# Powered balance trainer for rehabilitation

**Who and why**
- Physiotherapy and sports clinics retrain balance after injury or stroke. They want a machine that moves the user steadily and repeatably.
- Specialist dealers install and service it on site. We plan 150 a year.

**What it is**
- A powered round plate that the user stands on. It leans, and the lean travels round.
- A column with handrails, overhead arms, a touch screen and elastic straps.

**Movement**
- Standing surface at least 750 mm across, for 200 kg anywhere on it.
- Lean adjustable while running, from level to at least 6 degrees, travelling round at up to 25 rpm. The plate must not spin with it.
- Plate heading adjustable by at least 12 degrees each way, against a user's twist of 150 N m.
- Plate edge no higher than 300 mm for boarding.

**Support and measurement**
- Handrail grips: 2000 N down, 500 N sideways.
- Overhead arms: rated for 85 kg, by hand or in a harness. A 200 kg user hanging still (2000 N) must not bend them for good.
- Base around the plate: a 2000 N footstep.
- Record weight shift on the plate, and the pull on two column cords, up to 500 N each.

**Safety**
- Moving gaps must not trap fingers or toes.
- A stop button within reach; restart only by a deliberate reset.
- IEC 60601-1 applies.

**Site**
- Dry indoor rooms, six hours' running a day, floors uneven by 5 mm.
- Within 1.4 m wide and 2.0 m deep, under a 2.6 m ceiling.
- At most 150 kg.
- 230 V, 1000 W, standard detachable lead with an IEC C13 connector.
- Fuses and routine drive adjustment reachable without dismantling the column.

# The design

**A lean that travels round**

The case that sizes almost everything is 200 kg, 1962 N, at the edge of the plate. I make the plate 900 mm across with an 854 mm mat, so a user can stand 427 mm from the centre.

The obvious layout is a central joint with two tilt actuators. At the brief's limits, with the user 375 mm out and actuators at 250 mm, each needs 1962 × 375 / 250 = 2.9 kN. Each also travels 105 mm per turn. Six hours a day at 25 rpm, 250 days a year, is 2.25 million turns, or about 235 km of loaded screw travel. I don't want that as a wearing part.

Instead the plate rides on a fixed piece of a sphere, and a turning arm carries its centre round. One motor at steady speed makes the movement, and a second sets only the amount. The track has a radius of 650 mm, with its centre 395 mm under the floor. The plate's centre pin is held 150 mm above the floor, 545 mm above that centre. An offset of 73 mm therefore leans the plate by atan(73/545) = 7.6 degrees.

The level plate stands at 315 mm, too high for boarding. Offset by 40 mm, its low edge comes down to 280 mm; at full offset it is at 249 mm.

**Keeping the far side down**

Sliding pads under the plate would be simple. At full offset they press with about 5.4 kN; at a friction of 0.1 on an 86 mm path that costs 47 N m. The user at the edge already asks 1962 × 0.427 × sin 7.6° = 111 N m. At 25 rpm the sum takes 158 × 2.62 / 0.75 = 552 W through a worm gear, which leaves a 0.55 kW motor nothing in hand. So the plate rolls on twelve twin-wheel castors, each shimmed until it touches, since twelve supports never agree by themselves.

The castors touch the track at a radius of only 254 mm, so a user at 427 mm would lift the far side. A die spring on the centre pin draws the plate down with 17.5 mm × 219 N/mm = 3.8 kN when level, and 2.8 kN at full offset. With the user at the low edge, the track's reaction then leans about 18 degrees from the plate's normal, inside the castors' 23. Without the spring it would lean about 36. I estimate 1.4 kN on the worst castor, rated for 180 kg.

The track is 4 mm stainless steel, spun over a mandrel. The bowl under the plate moves about the same centre, so its lip stays 7.4 mm from the track at every lean.

**Three drives**

*Orbit.* A 0.55 kW motor gives 3.75 N m; a 20:1 worm at 0.75 and a 2.5:1 belt make it about 140 N m, which I rate at 135, at 28 rpm. The need is 111 N m plus roughly 14 for rolling. The belt pulls 135 / 0.102 = 1.3 kN, against 2.1 allowed. A motor under the plate would save the belt, but its 126 mm body would lift the plate, so it stands in the column's foot. The shaft runs in two 6208 bearings only 24 mm apart. With the user on the high edge they see (2.75 kN × 73 mm + 0.8 kN × 105 mm) / 24 mm, about 12 kN each. The belt's 1.3 kN, 42 mm above their middle, adds about 1.3 × 42 / 24 + 0.65 = 2.9 kN, which makes some 15 kN against a static rating near 18. That is the price of a low base.

*Offset.* Drawing the plate in with the user on its low edge lifts him 0.93 mm per millimetre, 1.83 kN. The spring adds 0.37 kN, and friction brings my estimate to 3.1 kN. A 2.4 N m gearmotor on a 4 mm ball screw gives 2.4 × 2π / 0.004 × 0.9 = 3.4 kN, rated 3.3. A trapezoidal screw at 0.35 would give 1.3 kN. A spring brake holds the setting.

*Heading.* A tiller on the plate is tied by a link to a lever on the orbit's housing, which stops the plate from spinning. A self-locking actuator swings the lever by 15 degrees each way, using 96 of its 100 mm stroke. Its 1500 N act on at least 167 mm, so 250 N m at the worse end. With the plate offset the link passes on about four fifths, some 200 N m. Since the link holds the tiller's tip, 307 mm out, while the plate's centre goes round, the heading also swings once a turn, by about 13 degrees each way at full lean. Two 8 mm dowels lock tiller, centre post and hub; 280 N m shear each with 100 MPa.

**Column, rails and arms**

The overhead arms reach 982 mm forward, and the harness eye adds 25. In 34 × 3.5 mm tube, a 200 kg user bends each with 981 N × 1007 mm / 2324 mm³ = 425 MPa. S355 would yield, and a 48 × 5 mm tube of it, with the same margin, would weigh twice as much. I use 42CrMo4, tempered to yield at 1000 MPa. A pin locks the arms parallel for the hands, or splayed by 19 degrees so that the harness straps pass outside the shoulders.

The same 2000 N bend the 120 × 80 × 2 mm spine with 94 MPa, or about 110 beside its 24 mm cable holes. The runners under it, plated top and bottom, see about 125 MPa even if nothing is counted in their bolt holes. Both are S355. The rails are 32 × 2.5 mm S355 tube, two to a side, whose three ends sit in slit sockets with clamp collars. Each top rail carries a stop button facing the user, on a split collar that is screwed together round the rail and held in place by two set screws; the 8 mm hole for its lead is in the rail's side, where a load straight down bends it least.

**Making 150 a year**

The frame is sawn box tube and laser-cut plate, welded and powder coated. Its posts are tapped in a jig after welding, and the base cover has wide holes for 3 mm of weld error. Slide parts are milled from aluminium; shafts and housing are turned from C45. The large covers are vacuum-formed ABS, as injection tools of that size can't be justified. Forming asks for draft and no undercuts, so the bosses behind the rails are separate resin prints. The cones over the rail joints, 900 a year, are moulded in TPU. The deck is 18 mm birch plywood on six load cells.

Motors, bearings, castors, screw, belt, inverter, medical 24 V supply, safety relay and panel computer are bought.

**Cables, assembly and service**

A slip ring in the hollow shaft feeds the offset motor. The plate's cable runs along lever, link and tiller, with a slack loop at each joint. The rail buttons' sleeved leads run inside rail, top yoke and spine to the safety relay. A fan clears about 390 W of losses at 12 l/s, warming the air by some 27 K.

The spindle is pressed together and screwed into the chassis first. Then come belt, slide, tiller, track, base cover, carrier and deck; after them spine, electrics, front shell, rails, arms and rear shell, then the foot covers, with cross bar and straps last. Four screws free the foot covers, which opens fuses and belt tension. A new belt is a bigger job: plate, base cover, track and the tiller's link come off. Tiller, post and hub are reamed together and replaced as a matched set.

**Against the brief**

- Surface: met, 854 mm. 200 kg at its edge: held by calculation; bearing and castor life at six hours a day to be tested.
- Lean and speed: the range is met, 0.2 degrees (level in practice) to 7.4 between the limit switches. So is the speed, 28 rpm: at 6 degrees the orbit drive needs 1962 × 0.427 × sin 6° + 14 = 102 of its 135 N m. At full lean it has about 8% in hand, to be tested. Adjusting the lean under 200 kg isn't shown: the offset drive has only 6% in hand over an estimated friction. That is to be measured on a loaded slide, and if it is higher, the gearmotor must be stronger.
- Heading: met for the setting, 15 degrees each way with the plate centred; about 200 N m. While the lean travels round, the link's own swing of up to 13 degrees comes on top.
- Boarding: met, about 280 mm with the plate leaned toward the user.
- Handrails: missed, as the machine can tip. I estimate 295 MPa in the rails under 2000 N, against 355; that is to be tested. With nobody on the plate, 500 N sideways at the top of the grips, 1.54 m up, make 770 N m, more than the machine's own weight can hold, so it tips. The two feet nearest the column's front must stand wider, and the base cover with them, within the 1.4 m allowed; at 172 kg the tipping line must pass 770 / 1687 = 0.46 m beside the centre of gravity, and at 150 kg 0.52 m. Where the feet then stand, and how the cover and its boards follow them, is to be worked out for the final mass.
- Overhead arms: 85 kg gives 181 MPa, met. 2000 N is met by calculation, to be proof-loaded. They are no fall arrest for 200 kg: 2.5 times that load would yield them. So each must be marked "max. 85 kg, both arms together" behind its grip, which at the same factor gives 2.5 × 181 = 453 MPa; the model doesn't have these marks yet. A drop test with 85 kg comes before release.
- Footstep: open. Plywood boards lie under the cover in front and behind, but at the sides it bears only on the track's rim, whose bending under 2000 N is to be worked out; then all round to be tested.
- Measurement: plate cells and two 1 kN cord cells are fitted. Friction in the fairleads takes some of a slanted pull; accuracy to be tested.
- Fingers: not yet shown. The gap at the track is drawn at 7.4 mm and must stay under 8, so the errors of the spun track and the formed bowl are to be added up, and the bowl's lip brought closer if they exceed 0.6 mm. Toes: missed. The wedge between bowl and base closes to about 25 mm, before those errors only just enough for a finger, so the base cover's opening must be widened if they narrow it. For a foot it is too little, so feet must stay off the base while the plate runs. A pressure-sensitive mat on the base cover, round the plate, must stop the drives through the safety relay when a foot lands there; at the sides the cover's flat is only about 45 mm wide and holds screws, so the mat's shape there is to be worked out. That the drives stop before the wedge closes is to be tested.
- Stop and reset: met by calculation, reach to be tested with short users. Each latching button removes torque and lets the brakes fall in; only the reset button restores the drives. The column's stop button stands 0.71 m ahead of the plate's centre. From the mat's far edge it is 0.71 + 0.43 = 1.14 m, beyond an arm's length, so each top rail has a stop button too, 0.54 m to the side of the centre. From the far edge that is √(0.54² + 0.44²) = 0.69 m from the body's middle, and about 0.57 m from a shoulder 0.17 m nearer the rail.
- IEC 60601-1: to be tested.
- Size: met, about 1.26 × 1.74 m and 2.31 m high.
- Mass: missed, at an estimated 172 kg. The plated runners, thick rails and twelve castors are where it went. I know no cheap way to shed 22 kg, so I ask the buyer: may it weigh that, plus the few kilograms that the safety mat and the wider base will add?
- Supply: the C14 inlet takes the lead. Whether 1000 W suffice is uncertain: about 0.75 kW for the orbit and 0.2 kW for the rest is just inside, with nothing in hand for peaks. The motion board must keep the drives from peaking together, and the draw is to be measured.
- Uneven floor: met, ten screw feet turned from above, the rear two with the foot covers off. Drawn out by 5 mm, a foot still has 18 mm of thread in its pillar.
- Service access: met.

**Still to do**

Besides the marks, sums and tests named above, three points hold up the release. The model below has neither of the first two changes yet:

1. Protect fingers and toes.
2. Steady the machine against tipping.
3. Get the buyer's answer on mass.

design.py (build123d, millimetres) builds the pieces and their assembly, and ends with product, the parts list, where each made piece names the folder of its shop programs. Part 1 of 5:

FILE: design.py
"""Motorised balance trainer: a plate that orbits on a spherical track, with a column, handrails and overhead arms."""
import functools
import math
from collections import namedtuple

from build123d import *


# A drilled hole: d is the thread's size if it is tapped, thread is the tapped depth, and sink the countersink's diameter.
Drilled = namedtuple("Drilled", "at along d depth thread sink reamed", defaults=[0, 0, False])
Turned = namedtuple("Turned", "outside inside holes grooves", defaults=[None, (), ()])
BoxTube = namedtuple("BoxTube", "section length holes after_welding", defaults=[(), ()])
Fold = namedtuple("Fold", "way start angle radius width")
RodEnd = namedtuple("RodEnd", "thread ball ball_width head head_width length")
PITCH = {3: 0.5, 4: 0.7, 5: 0.8, 6: 1.0, 7: 0.75, 8: 1.25, 10: 1.5, 12: 1.75, 14: 1.5, 16: 1.5, 22: 1.0}
CLEAR = {3: 3.4, 4: 4.5, 5: 5.5, 6: 6.6, 8: 9, 10: 11, 12: 13.5}
UP, DOWN, FORE, AFT, LEFT, RIGHT = (0, 0, 1), (0, 0, -1), (0, -1, 0), (0, 1, 0), (-1, 0, 0), (1, 0, 0)
SIDES = (-1, 1)
LEAD_IN = 0.5


def sin(angle):
    return math.sin(math.radians(angle))


def cos(angle):
    return math.cos(math.radians(angle))


def tan(angle):
    return math.tan(math.radians(angle))


def polar(radius, angle):
    return radius * cos(angle), radius * sin(angle)


def circle_of(diameter, count, start=0):
    return [polar(diameter / 2, start + 360 * k / count) for k in range(count)]


def corners_of(width, height, x=0, y=0):
    return [(x + i * width / 2, y + j * height / 2) for i in SIDES for j in SIDES]


def lugs(size):
    return corners_of(size[0] - 14, size[1] - 10)


# ---- Track and plate
TRACK_R, TRACK_T = 650, 4
CENTRE_Z = -395  # the sphere's centre lies under the floor
TRACK_OPENING, TRACK_LAND, TRACK_RIM_D, TRACK_RIM_Z, TRACK_BEND = 270, 4, 878, 105, 8
PLATE_D, PLATE_Z = 900, 315
MAT_D, MAT_T = 854, 2
DECK_D, DECK_T = 880, 18
DECK_Z = PLATE_Z - MAT_T - DECK_T
WALL = 3  # all formed covers
RIM_H, RIM_EDGE, RIM_DRAFT = 30, 10, 2
BOWL_LIP, BOWL_WAIST, BOWL_TOP = (298, 191), (374, 235), (420, DECK_Z - WALL)  # radius, height: under 8 from the track, over 25 from the base

# ---- Base cover and foot: right-hand corners of the plan as x, y, radius
BASE_PLAN = [(205, -550, 550), (560, -250, 120), (420, 450, 2400), (110, 1190, 130)]
BASE_Z0, BASE_Z, BASE_DRAFT, BASE_EDGE = 7, 120, 8, 16
BEAD_D, BEAD_W, BEAD_H = 796, 36, 5
FOOT_PLAN_LOW = [(70, 694, 900), (296, 710, 45), (98, 1172, 112)]
FOOT_PLAN_TOP = [(55, 776, 300), (196, 822, 45), (82, 1112, 100)]
FOOT_Z, FOOT_EDGE = 372, 16
FOOT_SEAM_Y = 870  # both halves of the foot and the base's tail slide off with the column's shells in place
LAP, LAP_Z, LAP_SCREW = (70, 50, 10), 60, 18  # joins the base's skirts at that seam
SEAM = 0.8

# ---- Column shells: height, half width, y of the face, of the seam and of the back
COLUMN = [(330, 135, 801, 870, 1012), (700, 137, 790, 869, 1012), (1100, 143, 775, 869, 1012),
          (1300, 152, 763, 870, 1012), (1560, 168, 754, 875, 1012), (1800, 186, 754, 885, 1012),
          (1950, 184, 768, 912, 1014), (2040, 178, 803, 945, 1020), (2150, 169, 920, 1000, 1032)]
COLUMN_Z0, COLUMN_Z1 = FOOT_Z + 1, 2115
SWELLING_BLEND = 14
COLUMN_BOW = 0.55  # share of a plain arch in the section; the rest turns in at the edges
SWELLINGS = [(865, 100, 48, 15), (1105, 100, 50, 17), (1438, 120, 68, 26), (1745, 150, 80, 24), (2035, 150, 54, 7)]  # lenses: height, radius, half thickness, rise

# ---- Handrails, right side, from the top down
RAIL_D, RAIL_WALL = 32, 2.5  # yields at 355 MPa
RAIL_SPLAY, RAIL_FALL = 42.5, 20
RAIL_ROOTS = [(194, 792, 1853), (163, 765, 1565), (133, 755, 1275)]  # where each cone meets its collar
RAIL_RUNS = [(605, 13), (595, 12), (578, 11)]  # x of the forward run, and its fall
RAIL_NOSE_Y, RAIL_SWEEP_R, LOOP_TOP_R, LOOP_LOW_R = -186, 500, 130, 100
LOW_LOOP_KNEE_Z = 1168
GRIP_D, WRAP_D, UPPER_GRIP_GAP, LOWER_GRIP_END = 42, 39, 0.13, 0.55
CONE_L, CONE_D, CONE_TIP_D, CONE_WALL = 198, 116, 50, 2.5
COLLAR_L, COLLAR_FLARE, COLLAR_WALL, COLLAR_LIP = 170, 12, 2, 6

# ---- Overhead arms
ARM_D, ARM_WALL, ARM_BEND_R = 34, 3.5, 90
ARM_X, ARM_Y, ARM_KNEE_Z, ARM_TIP_Y, ARM_RISE = 125, 942, 2258, -40, 1.6
ARM_GRIP_D, ARM_GRIP_L = 54, 228
CROSS_BAR_Y, ARM_SPLAY = 385, 19

# ---- Screen
SCREEN_W, SCREEN_H, SCREEN_T, SCREEN_CORNER = 290, 220, 42, 22
SCREEN_Y, SCREEN_Z = 648, 1746
WINDOW = (204, 153)
SCREEN_WALL, SCREEN_EDGE, SCREEN_TILT = 2.5, 8, 16
SIDE_COVER, SIDE_COVER_AT = (86, 22, 0.8), (42, 22)  # a sunk panel low on the right side
PANEL = (236, 182, SCREEN_T - 2 * SCREEN_WALL - 0.5)
VESA = corners_of(75, 75)  # VESA 75, M4
BEZEL_SCREWS = corners_of(262, 186)
PIVOT_Y, PIVOT_NOSE = 712, 14

# ---- Straps, cords and cross bar
RED_STRAP_Y, RED_STRAP_L, RED_STRAP_LEAN, RED_STRAP_X = -28, 672, 11, 548
YELLOW_STRAP_Y, YELLOW_STRAP_L = 524, 552
RING_D, RING_T, RING_EYE, RING_EYE_D = 44, 6, 27, 10
HOOK_W, HOOK_L, HOOK_WIRE, TAB_L, STRAP_D, CORD_D = 20, 46, 3.5, 90, 20, 9
HANDLE_W, HANDLE_H, HANDLE_NECK, HANDLE_GRIP_D = 122, 100, 55, 24
EYE_X, EYE_Z, EYE_Y, CORD_HANDLE_Z = 43, 1381, 758, 918
LANYARD_D, CORD_SLEEVE_D, CORD_SLEEVE_L = 4, 14, 55
PARKED_HANDLE = (-622, -160, 1062)
CLAMP_W, CLAMP_H, CLAMP_T, BAR_D, BAR_GRIP_D = 58, 50, 20, 22, 34
BAR_L = 2 * ARM_X - CLAMP_W
ARM_SWING, ARM_STOP_Z, ARM_STOP_HOLE = 28, 22, 17.7  # a bolt through a wide hole in the arm's foot ends its swing

# ---- Chassis
TUBE, TUBE_WALL, CHASSIS_Z0 = 40, 2, 12
CHASSIS_Z = CHASSIS_Z0 + TUBE
RUNNER_W, RUNNER_WALL = 60, 2.5
DOUBLER_W, DOUBLER_T, DOUBLER_Y, DOUBLER_L, DOUBLER_TIP = 50, 3, 560, 485, (16, 200)
DOUBLER_TOP = CHASSIS_Z + DOUBLER_T
RUNNER_X, BEAM_Y, WIDE_FOOT_Y, TAIL_Y, TAIL_TIE_Y = 80, 365, 600, 1114, 1060
RUNNER_Y, OUTER_X = TUBE / 2 - BEAM_Y, RUNNER_X + RUNNER_W / 2
BEAM_X, OUTRIGGER_X, FOOT_TUBE_L, PILLAR_INSET = 352, 490, 200, 22
SIDE_X, CORNER_Y, WIDE_X = OUTRIGGER_X - PILLAR_INSET, -TUBE / 2 - FOOT_TUBE_L, OUTER_X + FOOT_TUBE_L
PILLAR_D, SPIGOT_D, POST_D = 20, 12, 22
PILLARS = [(side * x, y) for side in SIDES for x, y in ((BEAM_X - PILLAR_INSET, -BEAM_Y), (SIDE_X, 0), (SIDE_X, CORNER_Y + PILLAR_INSET),
                                                       (WIDE_X - PILLAR_INSET, WIDE_FOOT_Y), (RUNNER_X, TAIL_Y - PILLAR_INSET))]
TRACK_POSTS = [(side * x, y) for side in SIDES for x, y in ((218, -BEAM_Y), (425, 0), (218, BEAM_Y))]
POST_L = TRACK_RIM_Z - CHASSIS_Z
TRACK_EARTH = (-180, 385, TRACK_RIM_Z + TRACK_T)
TRACK_HOLES = [Drilled((*at, TRACK_RIM_Z + TRACK_T), DOWN, CLEAR[8], 6) for at in TRACK_POSTS] + [Drilled(TRACK_EARTH, DOWN, 5, 9, 7)]
PLATE_T, SHEET_T = 6, 3
COVER_HOLE = 6
PAN_T, PAN_INSET, PAN_SCREW_YS, PAN_SCREW_INSET, PAN_ROOM = 0.8, 6, (-150, 150, 1060), 62, 4
PAN_Z = CHASSIS_Z0 - PAN_T
PAN_SCREWS = [(side * x, y) for side in SIDES for x, y in ((BEAM_X - PAN_SCREW_INSET, -BEAM_Y), (BEAM_X - PAN_SCREW_INSET, BEAM_Y), (SIDE_X, CORNER_Y + PAN_SCREW_INSET),
                                                          (WIDE_X - PAN_SCREW_INSET, WIDE_FOOT_Y), *((RUNNER_X, y) for y in PAN_SCREW_YS))]
AIR_INLETS, AIR_INLET = [(x, 740 + 12 * k) for x in (-170, 0, 170) for k in range(8)], (80, 6)  # under the gearmotor
FRAME_PLAY = 3  # the welded frame's tolerance: what lies on its pillars floats so far each way, and its posts and pan screws are tapped in one jig after welding
BASE_WASHER, SPIGOT_WASHER = (6.4, 18, 1.6), (13, 24, 2.5)
SPIGOT_HOLE, BOARD_SEAT = SPIGOT_D + 2 * FRAME_PLAY, SPIGOT_WASHER[1] + 2 * FRAME_PLAY
BASE_PILLARS, TAIL_PILLARS = [at for at in PILLARS if at[1] < FOOT_SEAM_Y], [at for at in PILLARS if at[1] > FOOT_SEAM_Y]
BASE_HOLES, TAIL_HOLES = ([Drilled((*at, BASE_Z + 1), DOWN, d, 6) for at in places] for places, d in ((BASE_PILLARS, 6 + 2 * FRAME_PLAY), (TAIL_PILLARS, 8)))
BASE_OPENING = [(70, 701, 890), (285, 717, 38), (133, 1072, 30)]
TREAD_PLAN = [(215, 450), (305, 335), (414, 335), (288, 690)]
TREAD_T = BASE_Z - WALL - TRACK_RIM_Z
TREAD_STUB_Y = 475
TREAD_POSTS = [(-68, TREAD_STUB_Y), (165, TREAD_STUB_Y), (-20, WIDE_FOOT_Y), (175, WIDE_FOOT_Y), *((side * (BEAM_X - PILLAR_INSET), BEAM_Y) for side in SIDES)]  # all outside the belt
STEP_T, STEP_INSET, STEP_END_Y = 18, 24, 24  # 2 kN between two supports bend it with 20 MPa
STEP_POSTS = [(side * RUNNER_X, -470) for side in SIDES]
STEP_PILLARS, TREAD_PILLARS = [at for at in PILLARS if at[1] < STEP_END_Y], [at for at in PILLARS if at[1] == WIDE_FOOT_Y]
LEDGE_W, LEDGE_SWEEP, LEDGE_WAYS = 14, 44, (5, 131)

# ---- Orbit drive
BEARING_6208 = (40, 80, 18)
HOUSING_Z, BEARING_Z, BEARING_GAP = 19, 24, 6
BEARINGS_TOP = BEARING_Z + 2 * BEARING_6208[2] + BEARING_GAP
DRIVE_DECK_Z = CHASSIS_Z + PLATE_T
HOUSING_D, HOUSING_SEAT_D, HOUSING_TOP = 96, 135, 72
HOUSING_SCREWS = circle_of(116, 6, 30)
SHAFT_Z, SHAFT_FLANGE_Z, ARM_PLATE_Z, SHAFT_BORE, PILOT_D, PILOT_H = 19, 104, 115, 22, 36, 4
FLANGE_D, FLANGE_PCD = 80, 60
SHAFT_SCREWS = circle_of(FLANGE_PCD, 6, 30)
SHAFT_KEY, SHAFT_KEY_Z = (12, 8, 28, 5), 87  # DIN 6885: width, height, length, depth in the shaft
SMALL_KEY, SMALL_KEY_Z = (8, 7, 20, 4), 84
BIG_BUSH, SMALL_BUSH, BUSH_TAPER = (70, 32), (57, 25.4), 4  # taper bushes 2012 and 1610: large end and length
BELT_Z, BELT_W, BELT_T, BIG_TEETH, SMALL_TEETH = 72, 30, 3, 80, 32  # HTD 2200-8M-30
MOTOR_AT = (128, 864)
MOTOR_POSTS = [(-90, -132), (70, -74), (30, 70)]  # from the gearmotor's output; all stand outside the belt
BELT_SLACK, BELT_TAKE_UP, JACK_Z = 16, 3, 90  # the motor plate slides on its posts, drawn by a screw that bears on the last one
MOTOR_DECK_Z, MOTOR_POST_L = DOUBLER_TOP + PLATE_T, 50
MOTOR_PLATE_Z = MOTOR_DECK_Z + MOTOR_POST_L
MOTOR_Z = MOTOR_PLATE_Z + PLATE_T
MOTOR_SCREWS, MOTOR_PILOT = circle_of(85, 4, 45), 70  # side face of a size 050 worm gearbox
WORM_AT = (-50, 46)
HOUSING_BORE = 79.975  # N7: the centre spring's pull runs round the outer rings, and the belt's round the inner ones, so both are tight
SLIP_RING_Z, SLIP_RING_TOP, SLIP_RING_FOOT = 8, 61, (14, 12, 7)
STAY_L, STAY_W, STAY_Z, STAY_SCREWS = 180, 24, CHASSIS_Z0 - SHEET_T, [(side * RUNNER_X, 0) for side in SIDES]
DUCT_D, DUCT_BORE, DUCT_MOUTH, DUCT = 10, 6, 5, [(0, 6, 11), (0, 100, 16.5)]  # the slip ring's lead snaps in, over 4 below the shaft

# ---- Offset drive, x along the turning arm
TRAVEL, GUIDE_Z, GUIDE_D = 73, 150, 16  # at full travel the plate's high edge stands at 370
GUIDES, SCREW_Y, ARM_PLATE_T = (-38, 72), 38, 15
CARRIAGE_L, CARRIAGE_W, CARRIAGE_H, CARRIAGE_Y = 60, 142, 28, 17
BUFFER_T, BLOCK_T, BLOCK_W, BLOCK_H, BLOCK_Y, GUIDE_SEAT = 10, 16, 150, 40, 21, 10
BLOCK_FACES = (-CARRIAGE_L / 2 - BUFFER_T, TRAVEL + CARRIAGE_L / 2 + BUFFER_T)
BLOCK_SCREW_YS, BLOCK_DOWEL_YS, BLOCK_DOWEL = (-20, 12, 88), (-44, 66), (6, 16)
BLOCK_SCREWS, BLOCK_DOWELS = ([(face + side * BLOCK_T / 2, y) for face, side in zip(BLOCK_FACES, SIDES) for y in ys] for ys in (BLOCK_SCREW_YS, BLOCK_DOWEL_YS))
DIAMOND_PINS, ROUND_PINS = BLOCK_DOWELS[::2], BLOCK_DOWELS[1::2]  # one of each under an end block, so that their distance may stray by 0.12
DIAMOND_HEAD, DIAMOND_SHANK, DIAMOND_LAND, DIAMOND_WAIST = (5.96, 9), (4, 8), 1, 4.8
GEAR_SCREWS = corners_of(34, 26)
BEARING_7200, BEARING_SHIM = (10, 30, 9), 0.5  # face to face; the shim is chosen to take out their end play
SCREW_SEAT_D, SWIVEL_SEAT_D = 29.98, 34.95  # press seats in aluminium
GE20 = (20, 35, 16, 12, 29)  # bore, outside, inner and outer width, ball
BUSH_D, BUSH_L, NUT_D, NUT_SCREWS = 20, 20, 22, (-16, 16)
SWITCH, SWITCH_SCREWS = (28, 10, 16), (-9, 9)
LIMIT_LEAD = 2  # each switch sees the carriage so far before its buffer
LIMITS = [(LIMIT_LEAD - CARRIAGE_L / 2, -61), (TRAVEL + CARRIAGE_L / 2 - LIMIT_LEAD, -61)]
FLAG_R, FLAG_W, FLAG_GAP = 178, 16, 2  # passes the index switch's face once a turn; the arm plate's corners stay 17 away
INDEX_X, INDEX_Z = -FLAG_R - FLAG_GAP - SWITCH[1] / 2, ARM_PLATE_Z - 1
CABLE_SLOT, SLOT_Z = 12, ARM_PLATE_Z + 10

# ---- Centre post, tiller and carrier, with the plate level
# A spring on the centre pin draws the castors onto the track with 3.8 kN, and 2.8 kN at full offset, so that the far side stays down under a user at the rim.
DIE_SPRING, SPRING_L, SPRING_Z, SPRING_CAP_T = (21, 39), 58.5, 219, 8  # ISO 10243 40 x 76, 219 N/mm
THRUST_BEARING, PIN_BUSH, PIN_HEAD = (20, 35, 4), (20, 23, 15), (25, 5)
PIN_THREAD, PIN_RELIEF, PIN_SOCKET, KEY_PLAY = 14, (11.7, 3), (8, 10), 0.1  # a key in the socket holds the pin, while a face spanner draws the cap down to its shoulder
SPRING_CAP_NECK, SPANNER_HOLES = 20, circle_of(30, 2)  # the neck takes 9 of thread before the cap meets the free spring
CENTRE_POST_Z, CENTRE_POST_D, POST_FLANGE_D, POST_FLANGE_T, HUB_BORE = 174, 36, 76, 16, 41
TILLER_Z, TILLER_T, TILLER_ANGLE, TILLER_BEND_R, TILLER_W, TILLER_REACH = 219, 12, 23, 24, 50, 329  # 250 N m move the tip by under 3; it runs 15 from the track
HUB_Z, HUB_H, HUB_APOTHEM, HUB_COUNTERBORE = TILLER_Z + TILLER_T, 57, 35, (11, 7)
HUB_SCREWS, HUB_DOWELS, HUB_DOWEL = circle_of(62, 6), circle_of(56, 2, 30), (8, 32)
SPOKE_WAYS, CASTOR_WAYS = [270 + 60 * k for k in range(6)], [7.5 + 30 * k for k in range(12)]
SPOKE, RING_R, CASTOR_ANGLE, BOSS_D = 25, 279.3, 23, 24
CASTOR_H, CASTOR_STEM, WHEEL_D, WHEEL_W, WHEEL_GAP, WHEEL_CROWN, TRAIL = 50, 12, 40, 60, 10, 130, 12  # 200 kg on the mat's edge puts 1.4 kN on one castor
CASTOR_SHIM = 1  # peeled until every castor touches the track
RING_Z = HUB_Z + HUB_H - SPOKE
BOSS_L = (RING_Z - CENTRE_Z) / cos(CASTOR_ANGLE) - TRACK_R - CASTOR_H - CASTOR_SHIM
CELL_R, CELL_WAYS, CELL_D, CELL_TAB_T = 321, (30, 120, 165, 210, 300, 345), 30, 10
BOWL_SCREWS = circle_of(864, 8, 22.5)
BOWL_HOLES = [Drilled((*at, DECK_Z - WALL), UP, 4, 5) for at in BOWL_SCREWS]
AMPLIFIER, AMPLIFIER_R, AMPLIFIER_SCREWS = (84, 24, 20), 165, (-48, 48)  # on the side of the front spoke
PLATE_CABLE_X, PLATE_PLUG_X, PLATE_PLUG_L = 16, 33, 28

# ---- Asymmetry drive
ASYMMETRY = 15
LEVER_WAY, LEVER_L, LEVER_PIN, LEVER_T, LEVER_BORE = -48, 368, 190, 8, 140
LEVER_Z, BUSH_PROUD = DRIVE_DECK_Z + 2, 0.5  # the bush stands over the lever, so that the plate's thickness can't jam it
ANCHOR_Z, ACTUATOR_Z, ACTUATOR_AT, EYE_W = 110, 90, (350, 0), 20
LINK_END, LINK_GAP, LINK_ROD_D = RodEnd(10, 22, EYE_W, 30, 10.4, 50), 32, 16

# ---- Cable ties among the drives
TIE_HOLE, TIE_STEM, TIE_W, TIE_T, TIE_LIFT = 5, 6, 4.6, 1, 2.5
LOOM_D, LEAD_D, PLATE_CABLE_D = 12.4, 7, 4  # what they are drawn round
LOOM_X, LOOM_Z = 150, CHASSIS_Z + TIE_LIFT + LOOM_D / 2
RUNNER_TIE_YS, SIDE_TIE_Y = (300, -160), 200
LEVER_TIES, LINK_TIE_INSET, TILLER_TIES, HUB_TIE_ZS, ARM_TIE, INDEX_TIE = [(235, -20), (290, -14)], 70, (215, 155, 95), (12, 26), (15, -65), 40

# ---- Spine
SPINE_W, SPINE_D, SPINE_WALL, SPINE_Y = 120, 80, 2, 945
SPINE_FRONT, SPINE_BACK = SPINE_Y - SPINE_D / 2, SPINE_Y + SPINE_D / 2
SPINE_FLANGE_T, SHELF_T, HEAD_T, STANDOFF_L, STANDOFF_PILOT = 10, 4, 5, 23.8, 10
SPINE_Z, SPINE_TOP = DOUBLER_TOP + SPINE_FLANGE_T, COLUMN_Z1 - STANDOFF_L - HEAD_T
SPINE_BOLTS = [(side * RUNNER_X, y) for side in SIDES for y in (940, 980, 1020)]
FOOT_NECK, FOOT_NECK_Y, FOOT_NECK_R = (126, 136), 920, 8
FOOT_SCREWS = [(side * x, y) for side in SIDES for x, y in ((144, 842), (50, 1028))]  # outside the column's shells
YOKE_H, YOKE_D, YOKE_WALL, YOKE_LENGTHS = 60, 40, 4, (320, 210, 130)
YOKE_Y = SPINE_FRONT - YOKE_D
CHEEK_L, CHEEK_H = 60, 100  # leads a yoke's load into the spine's side
SCREEN_ARM_W, SCREEN_ARM_H = 80, 40
# Each cord's lanyard runs through a fairlead to a load cell that swivels on the low yoke, so the cell is only ever pulled along its axis.
CELL_END, STRAP_CELL_D, STRAP_CELL_L, STRAP_CELL_GAP = RodEnd(8, 16, 12, 24, 9, 42), 30, 40, 24
FAIRLEAD_D, FAIRLEAD_BORE, FAIRLEAD_L, FAIRLEAD_THREAD, FAIRLEAD_PLATE = 20, 8, 16, 16, (116, 40)
SOCKET_D, SOCKET_WALL, SOCKET_L, RAIL_STOP, LOCK_SCREW_Z = 40, 5, 100, 18, 42
SOCKET_BORE, SOCKET_MOUTH, SOCKET_SLIT = 32.2, 35, (3, 50)  # a collar draws the slit mouth shut on the rail
RAIL_CLAMP_D, RAIL_CLAMP_W, RAIL_CLAMP_SCREW, RAIL_CLAMP_TURNS = 60, 15, (9, 24.5, 0), [(0, 0, 0), (0, 0, 0), (180, 0, 142)]
RAIL_PLUG_D, RAIL_PLUG_L, RAIL_PLUG_NOSE, KEY_HOLES = RAIL_D - 2 * RAIL_WALL - 0.2, 40, 3, (8, 10)
SOCKET_WINDOWS, SCREEN_WINDOW = [(25, 91, 48), (74, 94, 68), (98, 112, 68)], (90, 48, 12)  # from and to along the rail, and width
JUNCTION_SHARE, COPE_BACK = 0.7, 7
ARM_FOOT_Z, ARM_LOCK_Z, LOCK_PIN = 1946, 2000, (10, 80)
ARM_SOCKET_D, ARM_SOCKET_BORE, ARM_SOCKET_MOUTH = 42.4, 34.5, 37.5
ARM_SOCKET_L = SPINE_TOP + HEAD_T - ARM_FOOT_Z
RIB_ZS, RIB_W, RIB_T, RIB_SCREW_X = (520, 1680), 192, 10, 80
SEAM_ZS, SEAM_BLOCK_W, SEAM_BLOCK_T, SEAM_LAP, SEAM_SCREW_BACK = [450 + 400 * k for k in range(5)], 27, 12, 26, 14
REAR_SCREW_ZS, CAP_SCREWS = (480, 1100, 1800), [(-45, SPINE_Y + 15), (45, SPINE_Y + 15)]
STOP_Z, CABLE_HOLE, SPINE_CABLE_Z = SWELLINGS[2][0], 24, 342
RAIL_BUTTON_Y, LEAD_HOLE = 10, (20, 14)  # a stop button on each top rail; both leads pass from the spine into the top yoke by a hole: its x and diameter
FRONT_SHELL_HOLES = [Drilled((0, SCREEN_Y, STOP_Z), AFT, 22.4, 150)] + [Drilled((side * EYE_X, SCREEN_Y, EYE_Z), AFT, FAIRLEAD_D + 4, 150) for side in SIDES]
REAR_SHELL_HOLES = ([Drilled((0, SPINE_BACK, z), AFT, COVER_HOLE, 50) for z in REAR_SCREW_ZS]
                    + [Drilled((side * ARM_X, ARM_Y, ARM_LOCK_Z), way, LOCK_PIN[0] + 1.5, 90) for side in SIDES for way in (AFT, (side, 0, 0))])
FORMING_TABLE = {-1: 1020, 1: 840}
GLUE = 0.1

# ---- Electrics on their tray, as x and height
TRAY_Z, TRAY_TOP, TRAY_W, TRAY_END_Y, TRAY_END_W, TRAY_END_TOP = 124, 354, 224, 1160, 96, 230
TRAY_END_LEAN = 13  # the inlet's flap lies close behind the cover's window, so that no finger gets past it
INVERTER, INVERTER_AT = (100, 118, 72), (-56, 240)  # over 50 free above and below its fins
SUPPLY, SUPPLY_AT = (86, 130, 43), (63, 205)
CONTACTOR, CONTACTOR_AT = (46, 70, 57), (75, 312)
RELAY, RELAY_AT = (22.5, 100, 114), (88, 280)  # on the tray's front, beside the spine
UNIT_SCREWS = [(at[0] + x, at[1] + z) for size, at in ((INVERTER, INVERTER_AT), (SUPPLY, SUPPLY_AT), (CONTACTOR, CONTACTOR_AT)) for x, z in lugs(size)]
RELAY_SCREWS = [(RELAY_AT[0] + x, RELAY_AT[1] + z) for x, z in lugs(RELAY)]
TRAY_SCREWS, EARTH_AT = [(-30, 155), (7, 215), (-30, 335)], (18, 325)
TRAY_WINDOWS = [(*INVERTER_AT, 66, 90), (63, 188, 54, 66), (-72, 325, 58, 36), (-72, 160, 58, 28)]
INLET, INLET_Z, INLET_SCREWS, INLET_WINDOW, INLET_WINDOW_Z = (48, 28), 166, (-31, 31), (58, 62, 8), 177
RESET_UP, FAN_PLATE_SCREWS = 30, [(-24, 55), (24, 55)]  # on the flap, from the inlet
FAN, FAN_UP, FAN_SCREWS, FAN_GASKET = (80, 25, 76), 118, corners_of(71.5, 71.5), (88, 6)
VENTS, VENT = [246 + 10 * k for k in range(8)], (76, 6)
LUG_T, LOOM_Z, RIVET_NUT = 3.5, CHASSIS_Z + 4, (6, 9, 14)
FLANGE_EARTH, DECK_EARTH, LUG_SHEET, STAR_WASHER = (40, 60), (52, 24), 0.8, (5.3, 10, 0.8)  # earth screws, from the spine's axis and from the gearmotor's output

# ---- Motion board on the spine's left side, x upward
BOARD, BOARD_Y, BOARD_Z, BOARD_LIFT = (150, 84, 1.6), SPINE_Y - 4, 235, 10
BOARD_HOLES = corners_of(BOARD[0] - 12, 56)
BOARD_PLUGS = {"supply": (-52, 34), "contactor": (-20, 35), "slip ring": (-68, 0), "actuator": (-52, -36), "brake": (2, -36), "index": (-18, -36),
               "plate": (-33, -36), "inverter": (16, 36), "relay": (40, -36), "screen": (69, 14), "left cell": (69, -1), "right cell": (69, -15), "fan": (2, 36)}

ORBIT_NOW, OFFSET_NOW = -121, 56


# ======== Features ========
def facing(at, z, x=None):
    """A place whose z axis points along z."""
    return Location(Plane(Vector(at), x_dir=x, z_dir=Vector(z)))


def half_section(points):
    """The sketch of a round piece, from (radius, z) points."""
    with BuildSketch(Plane.XZ) as sketch:
        with BuildLine():
            Polyline(*points, close=True)
        make_face()
    return sketch.sketch


def stepped(z, *steps, bore=False):
    """(radius, z) points of a shaft or bore that starts at z, from (diameter, up to z) steps, with lead-ins at both ends."""
    points = []
    for d, to in steps:
        points += [(d / 2, z), (d / 2, to)]
        z = to
    (r0, z0), (r1, z1), lead = points[0], points[-1], LEAD_IN if bore else -LEAD_IN
    return [(r0 + lead, z0), (r0, z0 + LEAD_IN), *points[1:-1], (r1, z1 - LEAD_IN), (r1 + lead, z1)]


def turned(outside, inside=None):
    revolve(half_section(outside + (inside or [(0, outside[0][1]), (0, outside[-1][1])])[::-1]), Axis.Z)


def peg(d, at, along, length, mode=Mode.ADD):
    with Locations(facing(at, along)):
        Cylinder(d / 2, length, align=(Align.CENTER, Align.CENTER, Align.MIN), mode=mode)


def disc(d, z0, z1, at=(0, 0), mode=Mode.ADD):
    peg(d, (*at, z0), UP, z1 - z0, mode)


def bore(d, z0, z1, at=(0, 0)):
    disc(d, z0, z1, at, Mode.SUBTRACT)


def slab(width, height, z0, z1, at=(0, 0), corner=0, mode=Mode.ADD):
    with BuildSketch(Plane((*at, z0))) as sketch:
        RectangleRounded(width, height, corner) if corner else Rectangle(width, height)
    extrude(sketch.sketch, z1 - z0, mode=mode)


def hexagon(flats, z0, z1, mode=Mode.ADD):
    with BuildSketch(Plane.XY.offset(z0)) as sketch:
        RegularPolygon(flats / 2, 6, major_radius=False)
    extrude(sketch.sketch, z1 - z0, mode=mode)


def drill(holes):
    """Cuts drilled holes, with the drill's point, and their threads at the major diameter."""
    for hole in holes:
        r = (round(hole.d - PITCH[hole.d] + 0.01, 1) if hole.thread else hole.d) / 2
        mouth = [(hole.d / 2, 0), (hole.d / 2, hole.thread), (r, hole.thread)] if hole.thread else [(r, 0)]
        if hole.sink:
            mouth = [(hole.sink / 2, 0), (r, hole.sink / 2 - r)]
        shape = half_section([(0, 0), *mouth, (r, hole.depth), (0, hole.depth + r / tan(59))])
        add(Solid.revolve(shape.face(), 360, Axis.Z).moved(facing(hole.at, hole.along)), mode=Mode.SUBTRACT)


def tapped_through(d, places, thickness):
    return [Drilled((*at, thickness), DOWN, d, thickness + 5 * PITCH[d], thickness + 3 * PITCH[d]) for at in places]


def box_section(width, height, wall, plane=Plane.XY):
    with BuildSketch(plane) as sketch:
        RectangleRounded(width, height, 2 * wall)
        RectangleRounded(width - 2 * wall, height - 2 * wall, wall, mode=Mode.SUBTRACT)
    return sketch.sketch


def elbow(before, corner, after, radius):
    """Start, middle and end of the arc that rounds a corner, and its centre."""
    a, b = (before - corner).normalized(), (after - corner).normalized()
    half, inward = a.get_angle(b) / 2, (a + b).normalized()
    centre = corner + inward * (radius / sin(half))
    return corner + a * (radius / tan(half)), centre - inward * radius, corner + b * (radius / tan(half)), centre


def bent(corners, radii):
    """The centre line of a bent tube."""
    edges, here = [], corners[0]
    for k, radius in enumerate(radii):
        start, middle, end, _ = elbow(*corners[k:k + 3], radius)
        edges += [Edge.make_line(here, start), Edge.make_three_point_arc(start, middle, end)]
        here = end
    return edges + [Edge.make_line(here, corners[-1])]


def hose(edges, d, inner=0, mode=Mode.ADD):
    with BuildSketch(Plane(edges[0] @ 0, z_dir=edges[0] % 0)) as sketch:
        Circle(d / 2)
        if inner:
            Circle(inner / 2, mode=Mode.SUBTRACT)
    sweep(sketch.sketch, Wire(edges), mode=mode)


def plan(half, z, inset=0):
    """A symmetric outline with round corners, at height z, drawn in by inset."""
    rows = half + [(-x, y, r) for x, y, r in half[::-1]]
    points, arcs = [Vector(x, y, z) for x, y, _ in rows], []
    for k, (_, _, radius) in enumerate(rows):
        *arc, centre = elbow(points[k - 1], points[k], points[(k + 1) % len(rows)], radius)
        arcs.append([centre + (p - centre) * (1 - inset / radius) for p in arc])
    return Face(Wire([edge for k, arc in enumerate(arcs) for edge in (Edge.make_line(arcs[k - 1][2], arc[0]), Edge.make_three_point_arc(*arc))]))


def rounded_outline(points, radius):
    with BuildSketch() as sketch:
        with BuildLine():
            Polyline(*points, close=True)
        make_face()
        fillet(sketch.vertices(), radius)
    face = sketch.face()
    return face if face.normal_at().Z > 0 else -face


def pierce(d, places):
    with Locations(*places):
        Circle(d / 2, mode=Mode.SUBTRACT)


def neutral(fold, thickness):
    return 0.38 if fold.radius <= thickness else 0.43


def allowance(fold, thickness):
    return math.radians(abs(fold.angle)) * (fold.radius + neutral(fold, thickness) * thickness)


def fold_axis(fold, thickness):
    return Axis((*polar(fold.start, fold.way), thickness + fold.radius if fold.angle > 0 else -fold.radius), (*polar(1, fold.way - math.copysign(90, fold.angle)), 0))


def after_fold(fold, thickness):
    """Takes a point of the flat blank beyond a fold to its place on the folded piece."""
    axis = fold_axis(fold, thickness)
    return Pos(axis.position) * Location((0, 0, 0), tuple(axis.direction), abs(fold.angle)) * Pos(-axis.position) * Pos(*polar(-allowance(fold, thickness), fold.way))


def folded(blank, thickness, folds):
    """Sheet metal: the flat that stays, then each bend and its flange."""
    def beyond(fold, start):
        return Rot(0, 0, fold.way) * Pos(start + 250, 0) * Face.make_rect(500, fold.width + 0.2)

    extrude(blank.cut(*(beyond(fold, fold.start) for fold in folds)), thickness, UP)
    for fold in folds:
        root = Face.make_rect(fold.width, thickness, Plane((*polar(fold.start, fold.way), thickness / 2), (*polar(1, fold.way + 90), 0), (*polar(1, fold.way), 0)))
        add(Solid.revolve(root, abs(fold.angle), fold_axis(fold, thickness)))
        flange = blank.intersect(beyond(fold, fold.start + allowance(fold, thickness))).faces()[0]
        add(Solid.extrude(flange, Vector(0, 0, thickness)).moved(after_fold(fold, thickness)))


def key_seat(key, shaft_d, z):
    """Where a parallel key lies, on the +x side of its shaft."""
    return facing((shaft_d / 2 - key[3], 0, z), RIGHT, UP)


def keyway(key, shaft_d, z):
    with BuildSketch(Plane(key_seat(key, shaft_d, z))) as sketch:
        SlotOverall(key[2], key[0])
    extrude(sketch.sketch, key[1], mode=Mode.SUBTRACT)


def key_reach(key, shaft_d):
    return shaft_d / 2 + key[1] - key[3] + 0.3


def keyed_bore(key, d, z0, z1):
    bore(d, z0, z1)
    slab(key_reach(key, d), key[0], z0, z1, (key_reach(key, d) / 2, 0), mode=Mode.SUBTRACT)


def mitre(angle):
    """Saws off what lies below a slanted cut through the origin; the cut rises toward +x."""
    split(bisect_by=Plane((0, 0, 0), z_dir=(-sin(angle), 0, cos(angle))))


def lead_in(d, z, at=(0, 0)):
    with Locations((*at, z - LEAD_IN / 2)):
        Cone(d / 2, d / 2 + LEAD_IN, LEAD_IN, mode=Mode.SUBTRACT)


def end_thread(d, z, along, depth):
    return Drilled((0, 0, z), along, d, round(depth + 3.5 * PITCH[d]), depth)


def turning(shape):
    with BuildPart() as part:
        turned(shape.outside, shape.inside)
        drill(shape.holes)
        for d, root, z0, z1 in shape.grooves:
            revolve(half_section([(d - root / 2, z0), (root / 2, z0), (root / 2, z1), (d - root / 2, z1)]), Axis.Z, mode=Mode.SUBTRACT)
    return part.part


def box_tube(tube):
    with BuildPart() as part:
        extrude(box_section(*tube.section), tube.length)
        drill([*tube.holes, *tube.after_welding])
    return part.part


# ======== Covers ========
@functools.cache
def base_body(wall=0, below=0):
    """The base cover's outside, or with wall the room in it; below carries the skirt on downward."""
    slope = BASE_DRAFT / (BASE_Z - BASE_Z0)
    top, bead = BASE_Z - wall, BEAD_D / 2 + BEAD_W - wall / 10
    with BuildPart() as body:
        loft([plan(BASE_PLAN, z, wall + slope * (z - BASE_Z0)) for z in (BASE_Z0 - below, top)], ruled=True)
        fillet(body.edges().group_by(Axis.Z)[-1], BASE_EDGE - wall)
        turned([(bead + 5, top - 1), (bead - 5 * BEAD_H, top + BEAD_H)])
    return body.part


def base_half(way, holes):
    with BuildPart() as cover:
        add(base_body())
        add(base_body(WALL, 10), mode=Mode.SUBTRACT)
        bore(BEAD_D, BASE_Z - 10, BASE_Z + 10)
        extrude(plan(BASE_OPENING, BASE_Z), 5, both=True, mode=Mode.SUBTRACT)
        split(bisect_by=foot_seam(way))
        drill(holes)
    return cover.part


def foot_seam(way):
    return Plane((0, FOOT_SEAM_Y + way * SEAM / 2, 0), z_dir=(0, way, 0))


def lap_place(side):
    """On the base's skirt at its seam: x runs to the rear, and z out of the cover."""
    a, b = (Vector(side * x, y, BASE_Z0) for x, y, _ in BASE_PLAN[2:])
    way = (b - a).normalized()
    up = Vector(0, 0, BASE_Z - BASE_Z0) - way.cross(Vector(UP)) * side * BASE_DRAFT
    at = a + up * ((LAP_Z - BASE_Z0) / up.Z)
    return facing(at + way * ((FOOT_SEAM_Y - at.Y) / way.Y), way.cross(up) * side, way)


def lap_holes():
    return [Drilled(spot(lap_place(side), LAP_SCREW, 0, 1), way_of(lap_place(side), DOWN), 4, WALL + 2) for side in SIDES]


def make_base_cover():
    return base_half(-1, BASE_HOLES)


def make_tail_cover():
    return base_half(1, TAIL_HOLES + lap_holes())


LAP_PILOT = [Drilled((LAP_SCREW, 0, LAP[2]), DOWN, 2.8, LAP[2] + 1)]


def make_lap_block():
    """Bonded inside the base cover's skirt, it takes a screw through the tail cover"""
    with BuildPart() as block:
        slab(*LAP[:2], 0, LAP[2], corner=6)
        drill(LAP_PILOT)
    return block.part


@functools.cache
def foot_body(wall=0, below=0):
    def level(z):
        share = (z - BASE_Z) / (FOOT_Z - BASE_Z)
        return plan([tuple(a + (b - a) * share for a, b in zip(*pair)) for pair in zip(FOOT_PLAN_LOW, FOOT_PLAN_TOP)], z, wall)

    with BuildPart() as body:
        loft([level(BASE_Z + SEAM / 2 - below), level(FOOT_Z - wall)], ruled=True)
        fillet(body.edges().group_by(Axis.Z)[-1], FOOT_EDGE - wall)
    return body.part


def foot_half(way):
    with BuildPart() as half:
        add(foot_body())
        add(foot_body(WALL, 10), mode=Mode.SUBTRACT)
        split(bisect_by=foot_seam(way))
        for at in FOOT_SCREWS:
            bore(COVER_HOLE, FOOT_Z - 5, FOOT_Z + 1, at)
    return half.part


def make_front_foot_cover():
    return foot_half(-1)


def make_rear_foot_cover():
    with BuildPart() as cover:
        add(foot_half(1))
        slab(*FOOT_NECK, FOOT_Z - 8, FOOT_Z + 1, (0, FOOT_NECK_Y), FOOT_NECK_R, Mode.SUBTRACT)
        with BuildSketch(Plane.XZ.offset(-TAIL_TIE_Y)):  # mains plug, reset button and vents
            with Locations((0, INLET_WINDOW_Z)):
                RectangleRounded(*INLET_WINDOW)
            with Locations(*((0, z) for z in VENTS)):
                SlotOverall(*VENT)
        extrude(amount=-200, mode=Mode.SUBTRACT)
    return cover.part


def column_row(z):
    """Half width, face, seam and back at height z, on a smooth curve through the rows."""
    k = max(i for i in range(len(COLUMN) - 1) if i == 0 or COLUMN[i][0] <= z)
    before, a, b, after = (COLUMN[min(max(i, 0), len(COLUMN) - 1)] for i in range(k - 1, k + 3))
    step = b[0] - a[0]
    t = (z - a[0]) / step
    return [(1 + 2 * t) * (1 - t) ** 2 * a[i] + t * t * (3 - 2 * t) * b[i]
            + step * t * (1 - t) * ((1 - t) * (b[i] - before[i]) / (b[0] - before[0]) - t * (after[i] - a[i]) / (after[0] - a[0])) for i in range(1, 5)]


def column_y(way, x, z):
    """The outside of the front (-1) or rear (1) shell."""
    half, face, seam, back = column_row(z)
    crown, s = face if way < 0 else back, x / half
    return crown + (seam - crown) * (COLUMN_BOW * s ** 2 + (1 - COLUMN_BOW) * s ** 8)


def column_point(way, x, z, wall=0):
    """A point of the section at z, wall under the outside."""
    y = column_y(way, x, z)
    across, up = (column_y(way, x + 0.01, z) - y) * 100, (column_y(way, x, z + 0.01) - y) * 100
    step = way * wall * math.hypot(1, across, up) / (1 + across ** 2)
    return Vector(x + step * across, y - step, z)


def column_edge(way, y, z):
    """A shell's half width where it has drawn back to y."""
    edge = 0
    for step in (128 / 2 ** k for k in range(20)):
        edge += step * (way * (column_y(way, edge + step, z) - y) > 0)
    return edge


def column_levels():
    return [COLUMN[0][0] + (COLUMN[-1][0] - COLUMN[0][0]) * k / 35 for k in range(36)]


@functools.cache
def column_body(way, wall=0):
    """One shell's shape, carried on past the seam to the forming table."""
    sections, table = [], FORMING_TABLE[way] - way * wall
    for z in column_levels():
        edge = column_edge(way, FORMING_TABLE[way] + way * 10, z)
        points = [column_point(way, edge * sin(5 * k) / sin(70), z, wall) for k in range(-14, 15)]
        back = [points[-1], Vector(points[-1].X, table, z), Vector(points[0].X, table, z), points[0]]
        sections.append(Face(Wire([Edge.make_spline(points, parameters=list(range(29))), *(Edge.make_line(a, b) for a, b in zip(back, back[1:]))])))
    with BuildPart() as body:
        loft(sections)
        for z, radius, half, rise in SWELLINGS if way < 0 else []:
            centre = (0, column_y(way, 0, z) + radius - rise, z)
            with BuildSketch(Plane(centre, x_dir=LEFT, z_dir=AFT)):
                Ellipse(radius - wall, half - wall)
                split(bisect_by=Plane.YZ)
            revolve(axis=Axis(centre, UP), revolution_arc=180)
            fillet(body.faces().filter_by(GeomType.BSPLINE).sort_by(SortBy.AREA)[-1].inner_wires().sort_by(Axis.Z)[-1].edges(), SWELLING_BLEND + wall)
    return body.part


def seam_line(way, x=0):
    return Edge.make_spline([Vector(x, column_row(z)[2] + way * SEAM / 2, z) for z in column_levels()])


def column_shell(way):
    seam = seam_line(way, -300)
    rim = [seam @ 1, seam @ 1 + Vector(0, -way * 300, 0), seam @ 0 + Vector(0, -way * 300, 0), seam @ 0]
    with BuildPart() as shell:
        add(column_body(way))
        slab(700, 700, COLUMN_Z0, COLUMN_Z1 - SEAM / 2, (0, SPINE_Y), mode=Mode.INTERSECT)
        extrude(Face(Wire([seam, *(Edge.make_line(a, b) for a, b in zip(rim, rim[1:]))])), 600, RIGHT, mode=Mode.SUBTRACT)
        add(column_body(way, WALL), mode=Mode.SUBTRACT)
    return shell.part


def front_windows():
    """Ways through the front shell for the screen's arm and the rail sockets, as x and height"""
    with BuildSketch() as windows:
        with Locations((0, SCREEN_Z)):
            RectangleRounded(*SCREEN_WINDOW)
        for k, (first, last, width) in enumerate(SOCKET_WINDOWS):
            for side in SIDES:
                middle, end = (socket_seat(k, side) + rail_way(side) * along for along in ((first + last) / 2, last))
                SlotCenterPoint((middle.X, middle.Z), (end.X, end.Z), width)
    return windows.sketch


def make_front_shell():
    with BuildPart() as shell:
        add(column_shell(-1))
        extrude(Plane.XZ.offset(-SCREEN_Y) * front_windows(), 400, AFT, mode=Mode.SUBTRACT)
        drill(FRONT_SHELL_HOLES)
    return shell.part


def make_rear_shell():
    with BuildPart() as shell:
        add(column_shell(1))
        drill(REAR_SHELL_HOLES + seam_holes())
    return shell.part


def seam_place(z, side=1):
    """A place on the seam between the shells: z runs along it, x points outward and y to the rear."""
    low, high = (Vector(side * column_row(level)[0], column_row(level)[2], level) for level in (z, z + 1))
    along = (high - low).normalized()
    return facing(low, along * side, (Vector(RIGHT) - along * along.X) * side)


def beside_seam(z, back, wall, along=0):
    """A point of the section square to the seam at z, so far behind the seam and wall under the outside."""
    way, plane, level = (1 if back > 0 else -1), Plane(seam_place(z)).offset(along), z
    for _ in range(6):
        point = plane.to_local_coords(column_point(way, column_edge(way, column_row(level)[2] + back, level), level, wall))
        level -= point.Z * plane.z_dir.Z
    return Vector(point.X, point.Y)


def seam_screw(z, side):
    """The seat of a seam screw on the rear shell, seen from its seam_place."""
    seat, behind, above = (beside_seam(z, SEAM_SCREW_BACK + back, 0, along) + Vector(0, 0, along) for back, along in ((0, 0), (0.5, 0), (0, 0.5)))
    x, y, lean = (behind - seat).cross(above - seat)
    return facing(seat, (x, y, side * lean))


def seam_holes():
    seats = [seam_place(z, side) * seam_screw(z, side) for z in SEAM_ZS for side in SIDES]
    return [Drilled(spot(seat, z=1), way_of(seat, DOWN), 4, WALL + 2) for seat in seats]


def seam_pilot(z):
    seat = Pos(0, 0, SEAM_BLOCK_T / 2) * seam_screw(z, 0)
    return [Drilled(spot(seat, z=-WALL), way_of(seat, DOWN), 2.8, 15)]


def seam_block(z):
    """Bonded inside the front shell's edge, it laps the seam and takes a screw through the rear shell"""
    front, rear = ([min((beside_seam(z, way * back, WALL + GLUE, side * SEAM_BLOCK_T / 2) for side in SIDES), key=lambda p: p.X)
                    for back in (3, SEAM_SCREW_BACK, SEAM_LAP)] for way in SIDES)
    with BuildPart() as block:
        with BuildSketch():
            with BuildLine():
                ThreePointArc(*front)
                ThreePointArc(*rear)
                Line(front[0], rear[0])
                Polyline(front[-1], (-SEAM_BLOCK_W, front[-1].Y), (-SEAM_BLOCK_W, rear[-1].Y), rear[-1])
            make_face()
        extrude(amount=SEAM_BLOCK_T, dir=UP)
        drill(seam_pilot(z))
    return block.part


def make_bottom_seam_block():
    return seam_block(SEAM_ZS[0])


def make_low_seam_block():
    return seam_block(SEAM_ZS[1])


def make_middle_seam_block():
    return seam_block(SEAM_ZS[2])


def make_high_seam_block():
    return seam_block(SEAM_ZS[3])


def make_top_seam_block():
    return seam_block(SEAM_ZS[4])


def rail_way(side):
    """The way in which the rails leave the column."""
    return Vector(side * sin(RAIL_SPLAY) * cos(RAIL_FALL), -cos(RAIL_SPLAY) * cos(RAIL_FALL), -sin(RAIL_FALL))


def rail_root(k, side):
    x, y, z = RAIL_ROOTS[k]
    return Vector(side * x, y, z)


def socket_seat(k, side):
    """Where a rail's axis meets the face of its yoke."""
    return rail_root(k, side) + rail_way(side) * ((YOKE_Y - RAIL_ROOTS[k][1]) / rail_way(side).Y)


def collar_place(k, side):
    way = rail_way(side)
    return facing(rail_root(k, side), way, Vector(UP).cross(way))

@functools.cache
def collar(k):
    """The boss under a cone, saddled to the front shell; a piece of its own, as it would undercut the forming tool"""
    r, flare, lip = CONE_D / 2, COLLAR_L * tan(COLLAR_FLARE), CONE_D / 2 - CONE_WALL - 0.4
    tip = lip - COLLAR_LIP * (CONE_D - CONE_TIP_D) / 2 / CONE_L
    outside = [(r + flare, -COLLAR_L), (r, 0), (lip, 0), (tip, COLLAR_LIP)]
    inside = [(r + flare - COLLAR_WALL, -COLLAR_L), (r - COLLAR_WALL, -COLLAR_LIP), (lip - COLLAR_WALL, -COLLAR_WALL), (tip - COLLAR_WALL, COLLAR_LIP)]
    low, high = (Vector(0, column_row(z)[2] - SEAM / 2, z) for z in (RAIL_ROOTS[k][2] - 30, RAIL_ROOTS[k][2] + 30))
    seam = collar_place(k, 1).inverse() * facing(low, Vector(RIGHT).cross(high - low))
    with BuildPart() as boss:
        for points, wall, mode in ((outside, 0, Mode.ADD), (inside, COLLAR_WALL, Mode.SUBTRACT)):
            shape = Solid.revolve(half_section([(0, -COLLAR_L), *points, (0, COLLAR_LIP)]).face(), 360, Axis.Z)
            add(shape.split(Plane(seam).offset(wall)), mode=mode)
        add(column_core(RAIL_ROOTS[k][2]).moved(collar_place(k, 1).inverse()), mode=Mode.SUBTRACT)
        for hole in key_holes(k):
            with Locations(collar_place(k, 1).inverse()):
                peg(hole.d, hole.at, hole.along, hole.depth, Mode.SUBTRACT)
    return max(boss.solids(), key=lambda solid: solid.volume)


def column_core(height):
    """Both shells' outside round one height, with a glue line on it."""
    sections = []
    for z in range(height - 90, height + 181, 30):
        half = column_row(z)[0]
        ends = [Vector(side * (half + GLUE), column_row(z)[2], z) for side in SIDES]
        sections.append(Face(Wire([Edge.make_spline([ends[0], *(column_point(way, half * sin(6 * k) / sin(66), z, -GLUE) for k in range(-10, 11)), ends[1]][::way],
                                                    parameters=list(range(23))) for way in SIDES])))
    with BuildPart() as core:
        loft(sections)
    return core.part


def left_hand(part):
    with BuildPart() as other:
        add(part)
        mirror(about=Plane.YZ, mode=Mode.REPLACE)
    return other.part


def make_top_collar_right():
    return collar(0)


def make_top_collar_left():
    return left_hand(collar(0))


def make_middle_collar_right():
    return collar(1)


def make_middle_collar_left():
    return left_hand(collar(1))


def make_low_collar_right():
    return collar(2)


def make_low_collar_left():
    return left_hand(collar(2))


def cone_sections():
    """Outside and inside of a cone; the lip at its tip grips the rail."""
    inner, lip = CONE_D / 2 - CONE_WALL, RAIL_D / 2 - 0.5
    under = CONE_L - CONE_WALL
    return ([(CONE_D / 2, 0), (CONE_TIP_D / 2, CONE_L - 1), (CONE_TIP_D / 2 - 1, CONE_L)],
            [(inner, 0), (CONE_TIP_D / 2 - CONE_WALL + 0.5, under - 1), (CONE_TIP_D / 2 - CONE_WALL - 0.5, under), (lip + 3, under),
             (lip + 2.6, under - 9), (lip + 1, under - 9), (lip + 0.15, under - 8), (lip, CONE_L)])


def make_cone():
    with BuildPart() as cone:
        turned(*cone_sections())
    return cone.part


def track_line(depth=0):
    """The track's section, depth under its running face: the sphere, a bend, and the flat rim."""
    rim_z, radius, bend = TRACK_RIM_Z + TRACK_T, TRACK_R - depth, TRACK_BEND + depth
    first = math.degrees(math.acos((math.sqrt((TRACK_R - TRACK_T) ** 2 - (TRACK_OPENING / 2 + TRACK_LAND) ** 2) + TRACK_T - depth) / radius))
    last = math.degrees(math.acos((rim_z + TRACK_BEND - CENTRE_Z) / (TRACK_R + TRACK_BEND)))
    knee = (TRACK_R + TRACK_BEND) * sin(last)
    return ([(radius * sin(a), CENTRE_Z + radius * cos(a)) for a in (first, (first + last) / 2, last)],
            [(knee - bend * sin(a), rim_z + TRACK_BEND - bend * cos(a)) for a in (last, last / 2, 0)], (TRACK_RIM_D / 2, rim_z - depth))


def make_track():
    lines = [track_line(), track_line(TRACK_T)]
    with BuildPart() as track:
        with BuildSketch(Plane.XZ):
            with BuildLine():
                for sphere, bend, edge in lines:
                    Line((0, sphere[0][1]), sphere[0])
                    ThreePointArc(*sphere)
                    ThreePointArc(*bend)
                    Line(bend[2], edge)
                Line(*((0, line[0][0][1]) for line in lines))
                Line(*(line[2] for line in lines))
            make_face()
        revolve(axis=Axis.Z)
        bore(TRACK_OPENING, 0, PLATE_Z)
        drill(TRACK_HOLES)
    return track.part


def bowl_body(wall=0, flange=DECK_D / 2, draft=0):
    """The bowl as formed, with its flange and with the bottom that is trimmed away."""
    arc = Edge.make_three_point_arc(BOWL_LIP, BOWL_WAIST, BOWL_TOP)
    centre, radius = arc.arc_center, arc.radius - wall
    low, waist, top = ((centre.X + math.sqrt(radius ** 2 - (z - centre.Y) ** 2), z) for z in (BOWL_LIP[1] - 6 + wall, BOWL_WAIST[1], BOWL_TOP[1] + wall))
    with BuildPart() as body:
        with BuildSketch(Plane.XZ) as sketch:
            with BuildLine():
                ThreePointArc(low, waist, top)
                Polyline(top, (flange, top[1]), (flange + draft, top[1] + 10), (0, top[1] + 10), (0, low[1]), low)
            make_face()
            fillet(sketch.vertices().sort_by_distance((*top, 0))[0], 9 + wall)
        revolve(axis=Axis.Z)
    return body.part


def make_bowl():
    with BuildPart() as bowl:
        add(bowl_body())
        add(bowl_body(WALL, PLATE_D / 2), mode=Mode.SUBTRACT)
        bore(2 * BOWL_LIP[0], 0, DECK_Z)
        drill(BOWL_HOLES)
    return bowl.part


def rim_body(wall=0, below=0):
    top, slope = DECK_Z + DECK_T + WALL, RIM_DRAFT / RIM_H
    with BuildPart() as body:
        turned([(PLATE_D / 2 - wall + slope * below, top - RIM_H - below), (PLATE_D / 2 - wall - slope * (RIM_H - wall), top - wall)])
        fillet(body.edges().filter_by(GeomType.CIRCLE).sort_by(Axis.Z)[-1], RIM_EDGE - wall)
    return body.part


def make_rim():
    with BuildPart() as rim:
        add(rim_body())
        add(rim_body(WALL, 10), mode=Mode.SUBTRACT)
        bore(MAT_D + 2, DECK_Z, PLATE_Z + 10)
    return rim.part


# ======== Handrails and overhead arms ========
def rail_corners(k, side):
    """One rail's end in its socket, its knee, and its corner at the nose."""
    way, (x, fall) = rail_way(side), RAIL_RUNS[k]
    knee = rail_root(k, side) + way * ((x - RAIL_ROOTS[k][0]) / abs(way.X))
    return [socket_seat(k, side) + way * RAIL_STOP, knee, Vector(knee.X, RAIL_NOSE_Y, knee.Z - (knee.Y - RAIL_NOSE_Y) * tan(fall))]


def upper_rail_line(side):
    return rail_corners(0, side) + rail_corners(1, side)[::-1], [RAIL_SWEEP_R, LOOP_TOP_R, LOOP_LOW_R, RAIL_SWEEP_R]


def rail_stop_place(side):
    """On the axis of the top rail's forward run: z points to the user, and x runs along the rail."""
    a, b = rail_corners(0, side)[1:]
    way = (b - a).normalized()
    return facing(a + way * ((RAIL_BUTTON_Y - a.Y) / way.Y), (-side, 0, 0), way)


def junction(side):
    """Where the lower rail meets the upper loop, and the way in which that runs there."""
    bend = bent(*upper_rail_line(side))[5]
    return bend @ JUNCTION_SHARE, bend % JUNCTION_SHARE


def lower_rail_line(side):
    corners, meet = rail_corners(2, side), junction(side)[0]
    knee = Vector(corners[2].X, RAIL_NOSE_Y, LOW_LOOP_KNEE_Z)
    return corners + [knee, meet - (meet - knee).normalized() * COPE_BACK], [RAIL_SWEEP_R, LOOP_LOW_R, LOOP_LOW_R]


def cope(side):
    meet, way = junction(side)
    return [Drilled(tuple(meet - way * 40), tuple(way), RAIL_D, 80)]


def socket_screw(k, side):
    """A place on a socket's axis whose z points out through its lock screw, to the rear."""
    return socket_place(k, side) * facing((0, 0, LOCK_SCREW_Z), RIGHT, AFT)


def clamp_place(k, side):
    return socket_place(k, side) * Pos(0, 0, SOCKET_L - RAIL_CLAMP_W / 2) * Rot(90 - 90 * side, 0, 0) * Rot(*RAIL_CLAMP_TURNS[k])


def clamp_screw(k, side):
    return clamp_place(k, side) * facing(RAIL_CLAMP_SCREW, RIGHT)


def key_holes(k):
    """A straight key reaches each clamp, and the top lock screw, through the collar"""
    places = [clamp_screw(k, 1), socket_screw(k, 1)] if k == 0 else [clamp_screw(k, 1)]
    return [Drilled(spot(place), way_of(place), d, 90) for place, d in zip(places, KEY_HOLES)]


def rail_holes(side, *ends):
    """Each socket's lock screw enters the rail and bears on its plug, so that it can't pull out"""
    places = [socket_screw(k, side) for k in ends]
    return [Drilled(spot(place, z=RAIL_D / 2), way_of(place, DOWN), 10, 6) for place in places]


RAIL_PLUG = Turned([(RAIL_D / 2 - 2.7, 0), (RAIL_D / 2 - 0.2, 2.5), (RAIL_D / 2 - 0.2, RAIL_PLUG_NOSE), (RAIL_PLUG_D / 2, RAIL_PLUG_NOSE), *stepped(0, (RAIL_PLUG_D, RAIL_PLUG_L))[2:]],
                   holes=[Drilled((0, 0, RAIL_PLUG_L), DOWN, 14, RAIL_PLUG_L + 1)])


def make_rail_plug():
    """Leads a rail's end into its socket, and takes the lock screw"""
    return turning(RAIL_PLUG)


@functools.cache
def make_upper_rail_right():
    with BuildPart() as rail:
        hose(bent(*upper_rail_line(1)), RAIL_D, RAIL_D - 2 * RAIL_WALL)
        drill(rail_holes(1, 0, 1) + [Drilled(spot(rail_stop_place(1), z=RAIL_D / 2), way_of(rail_stop_place(1), DOWN), 8, 6)])
    return rail.part


def make_upper_rail_left():
    return left_hand(make_upper_rail_right())


@functools.cache
def make_lower_rail_right():
    with BuildPart() as rail:
        hose(bent(*lower_rail_line(1)), RAIL_D, RAIL_D - 2 * RAIL_WALL)
        drill(cope(1) + rail_holes(1, 2))
    return rail.part
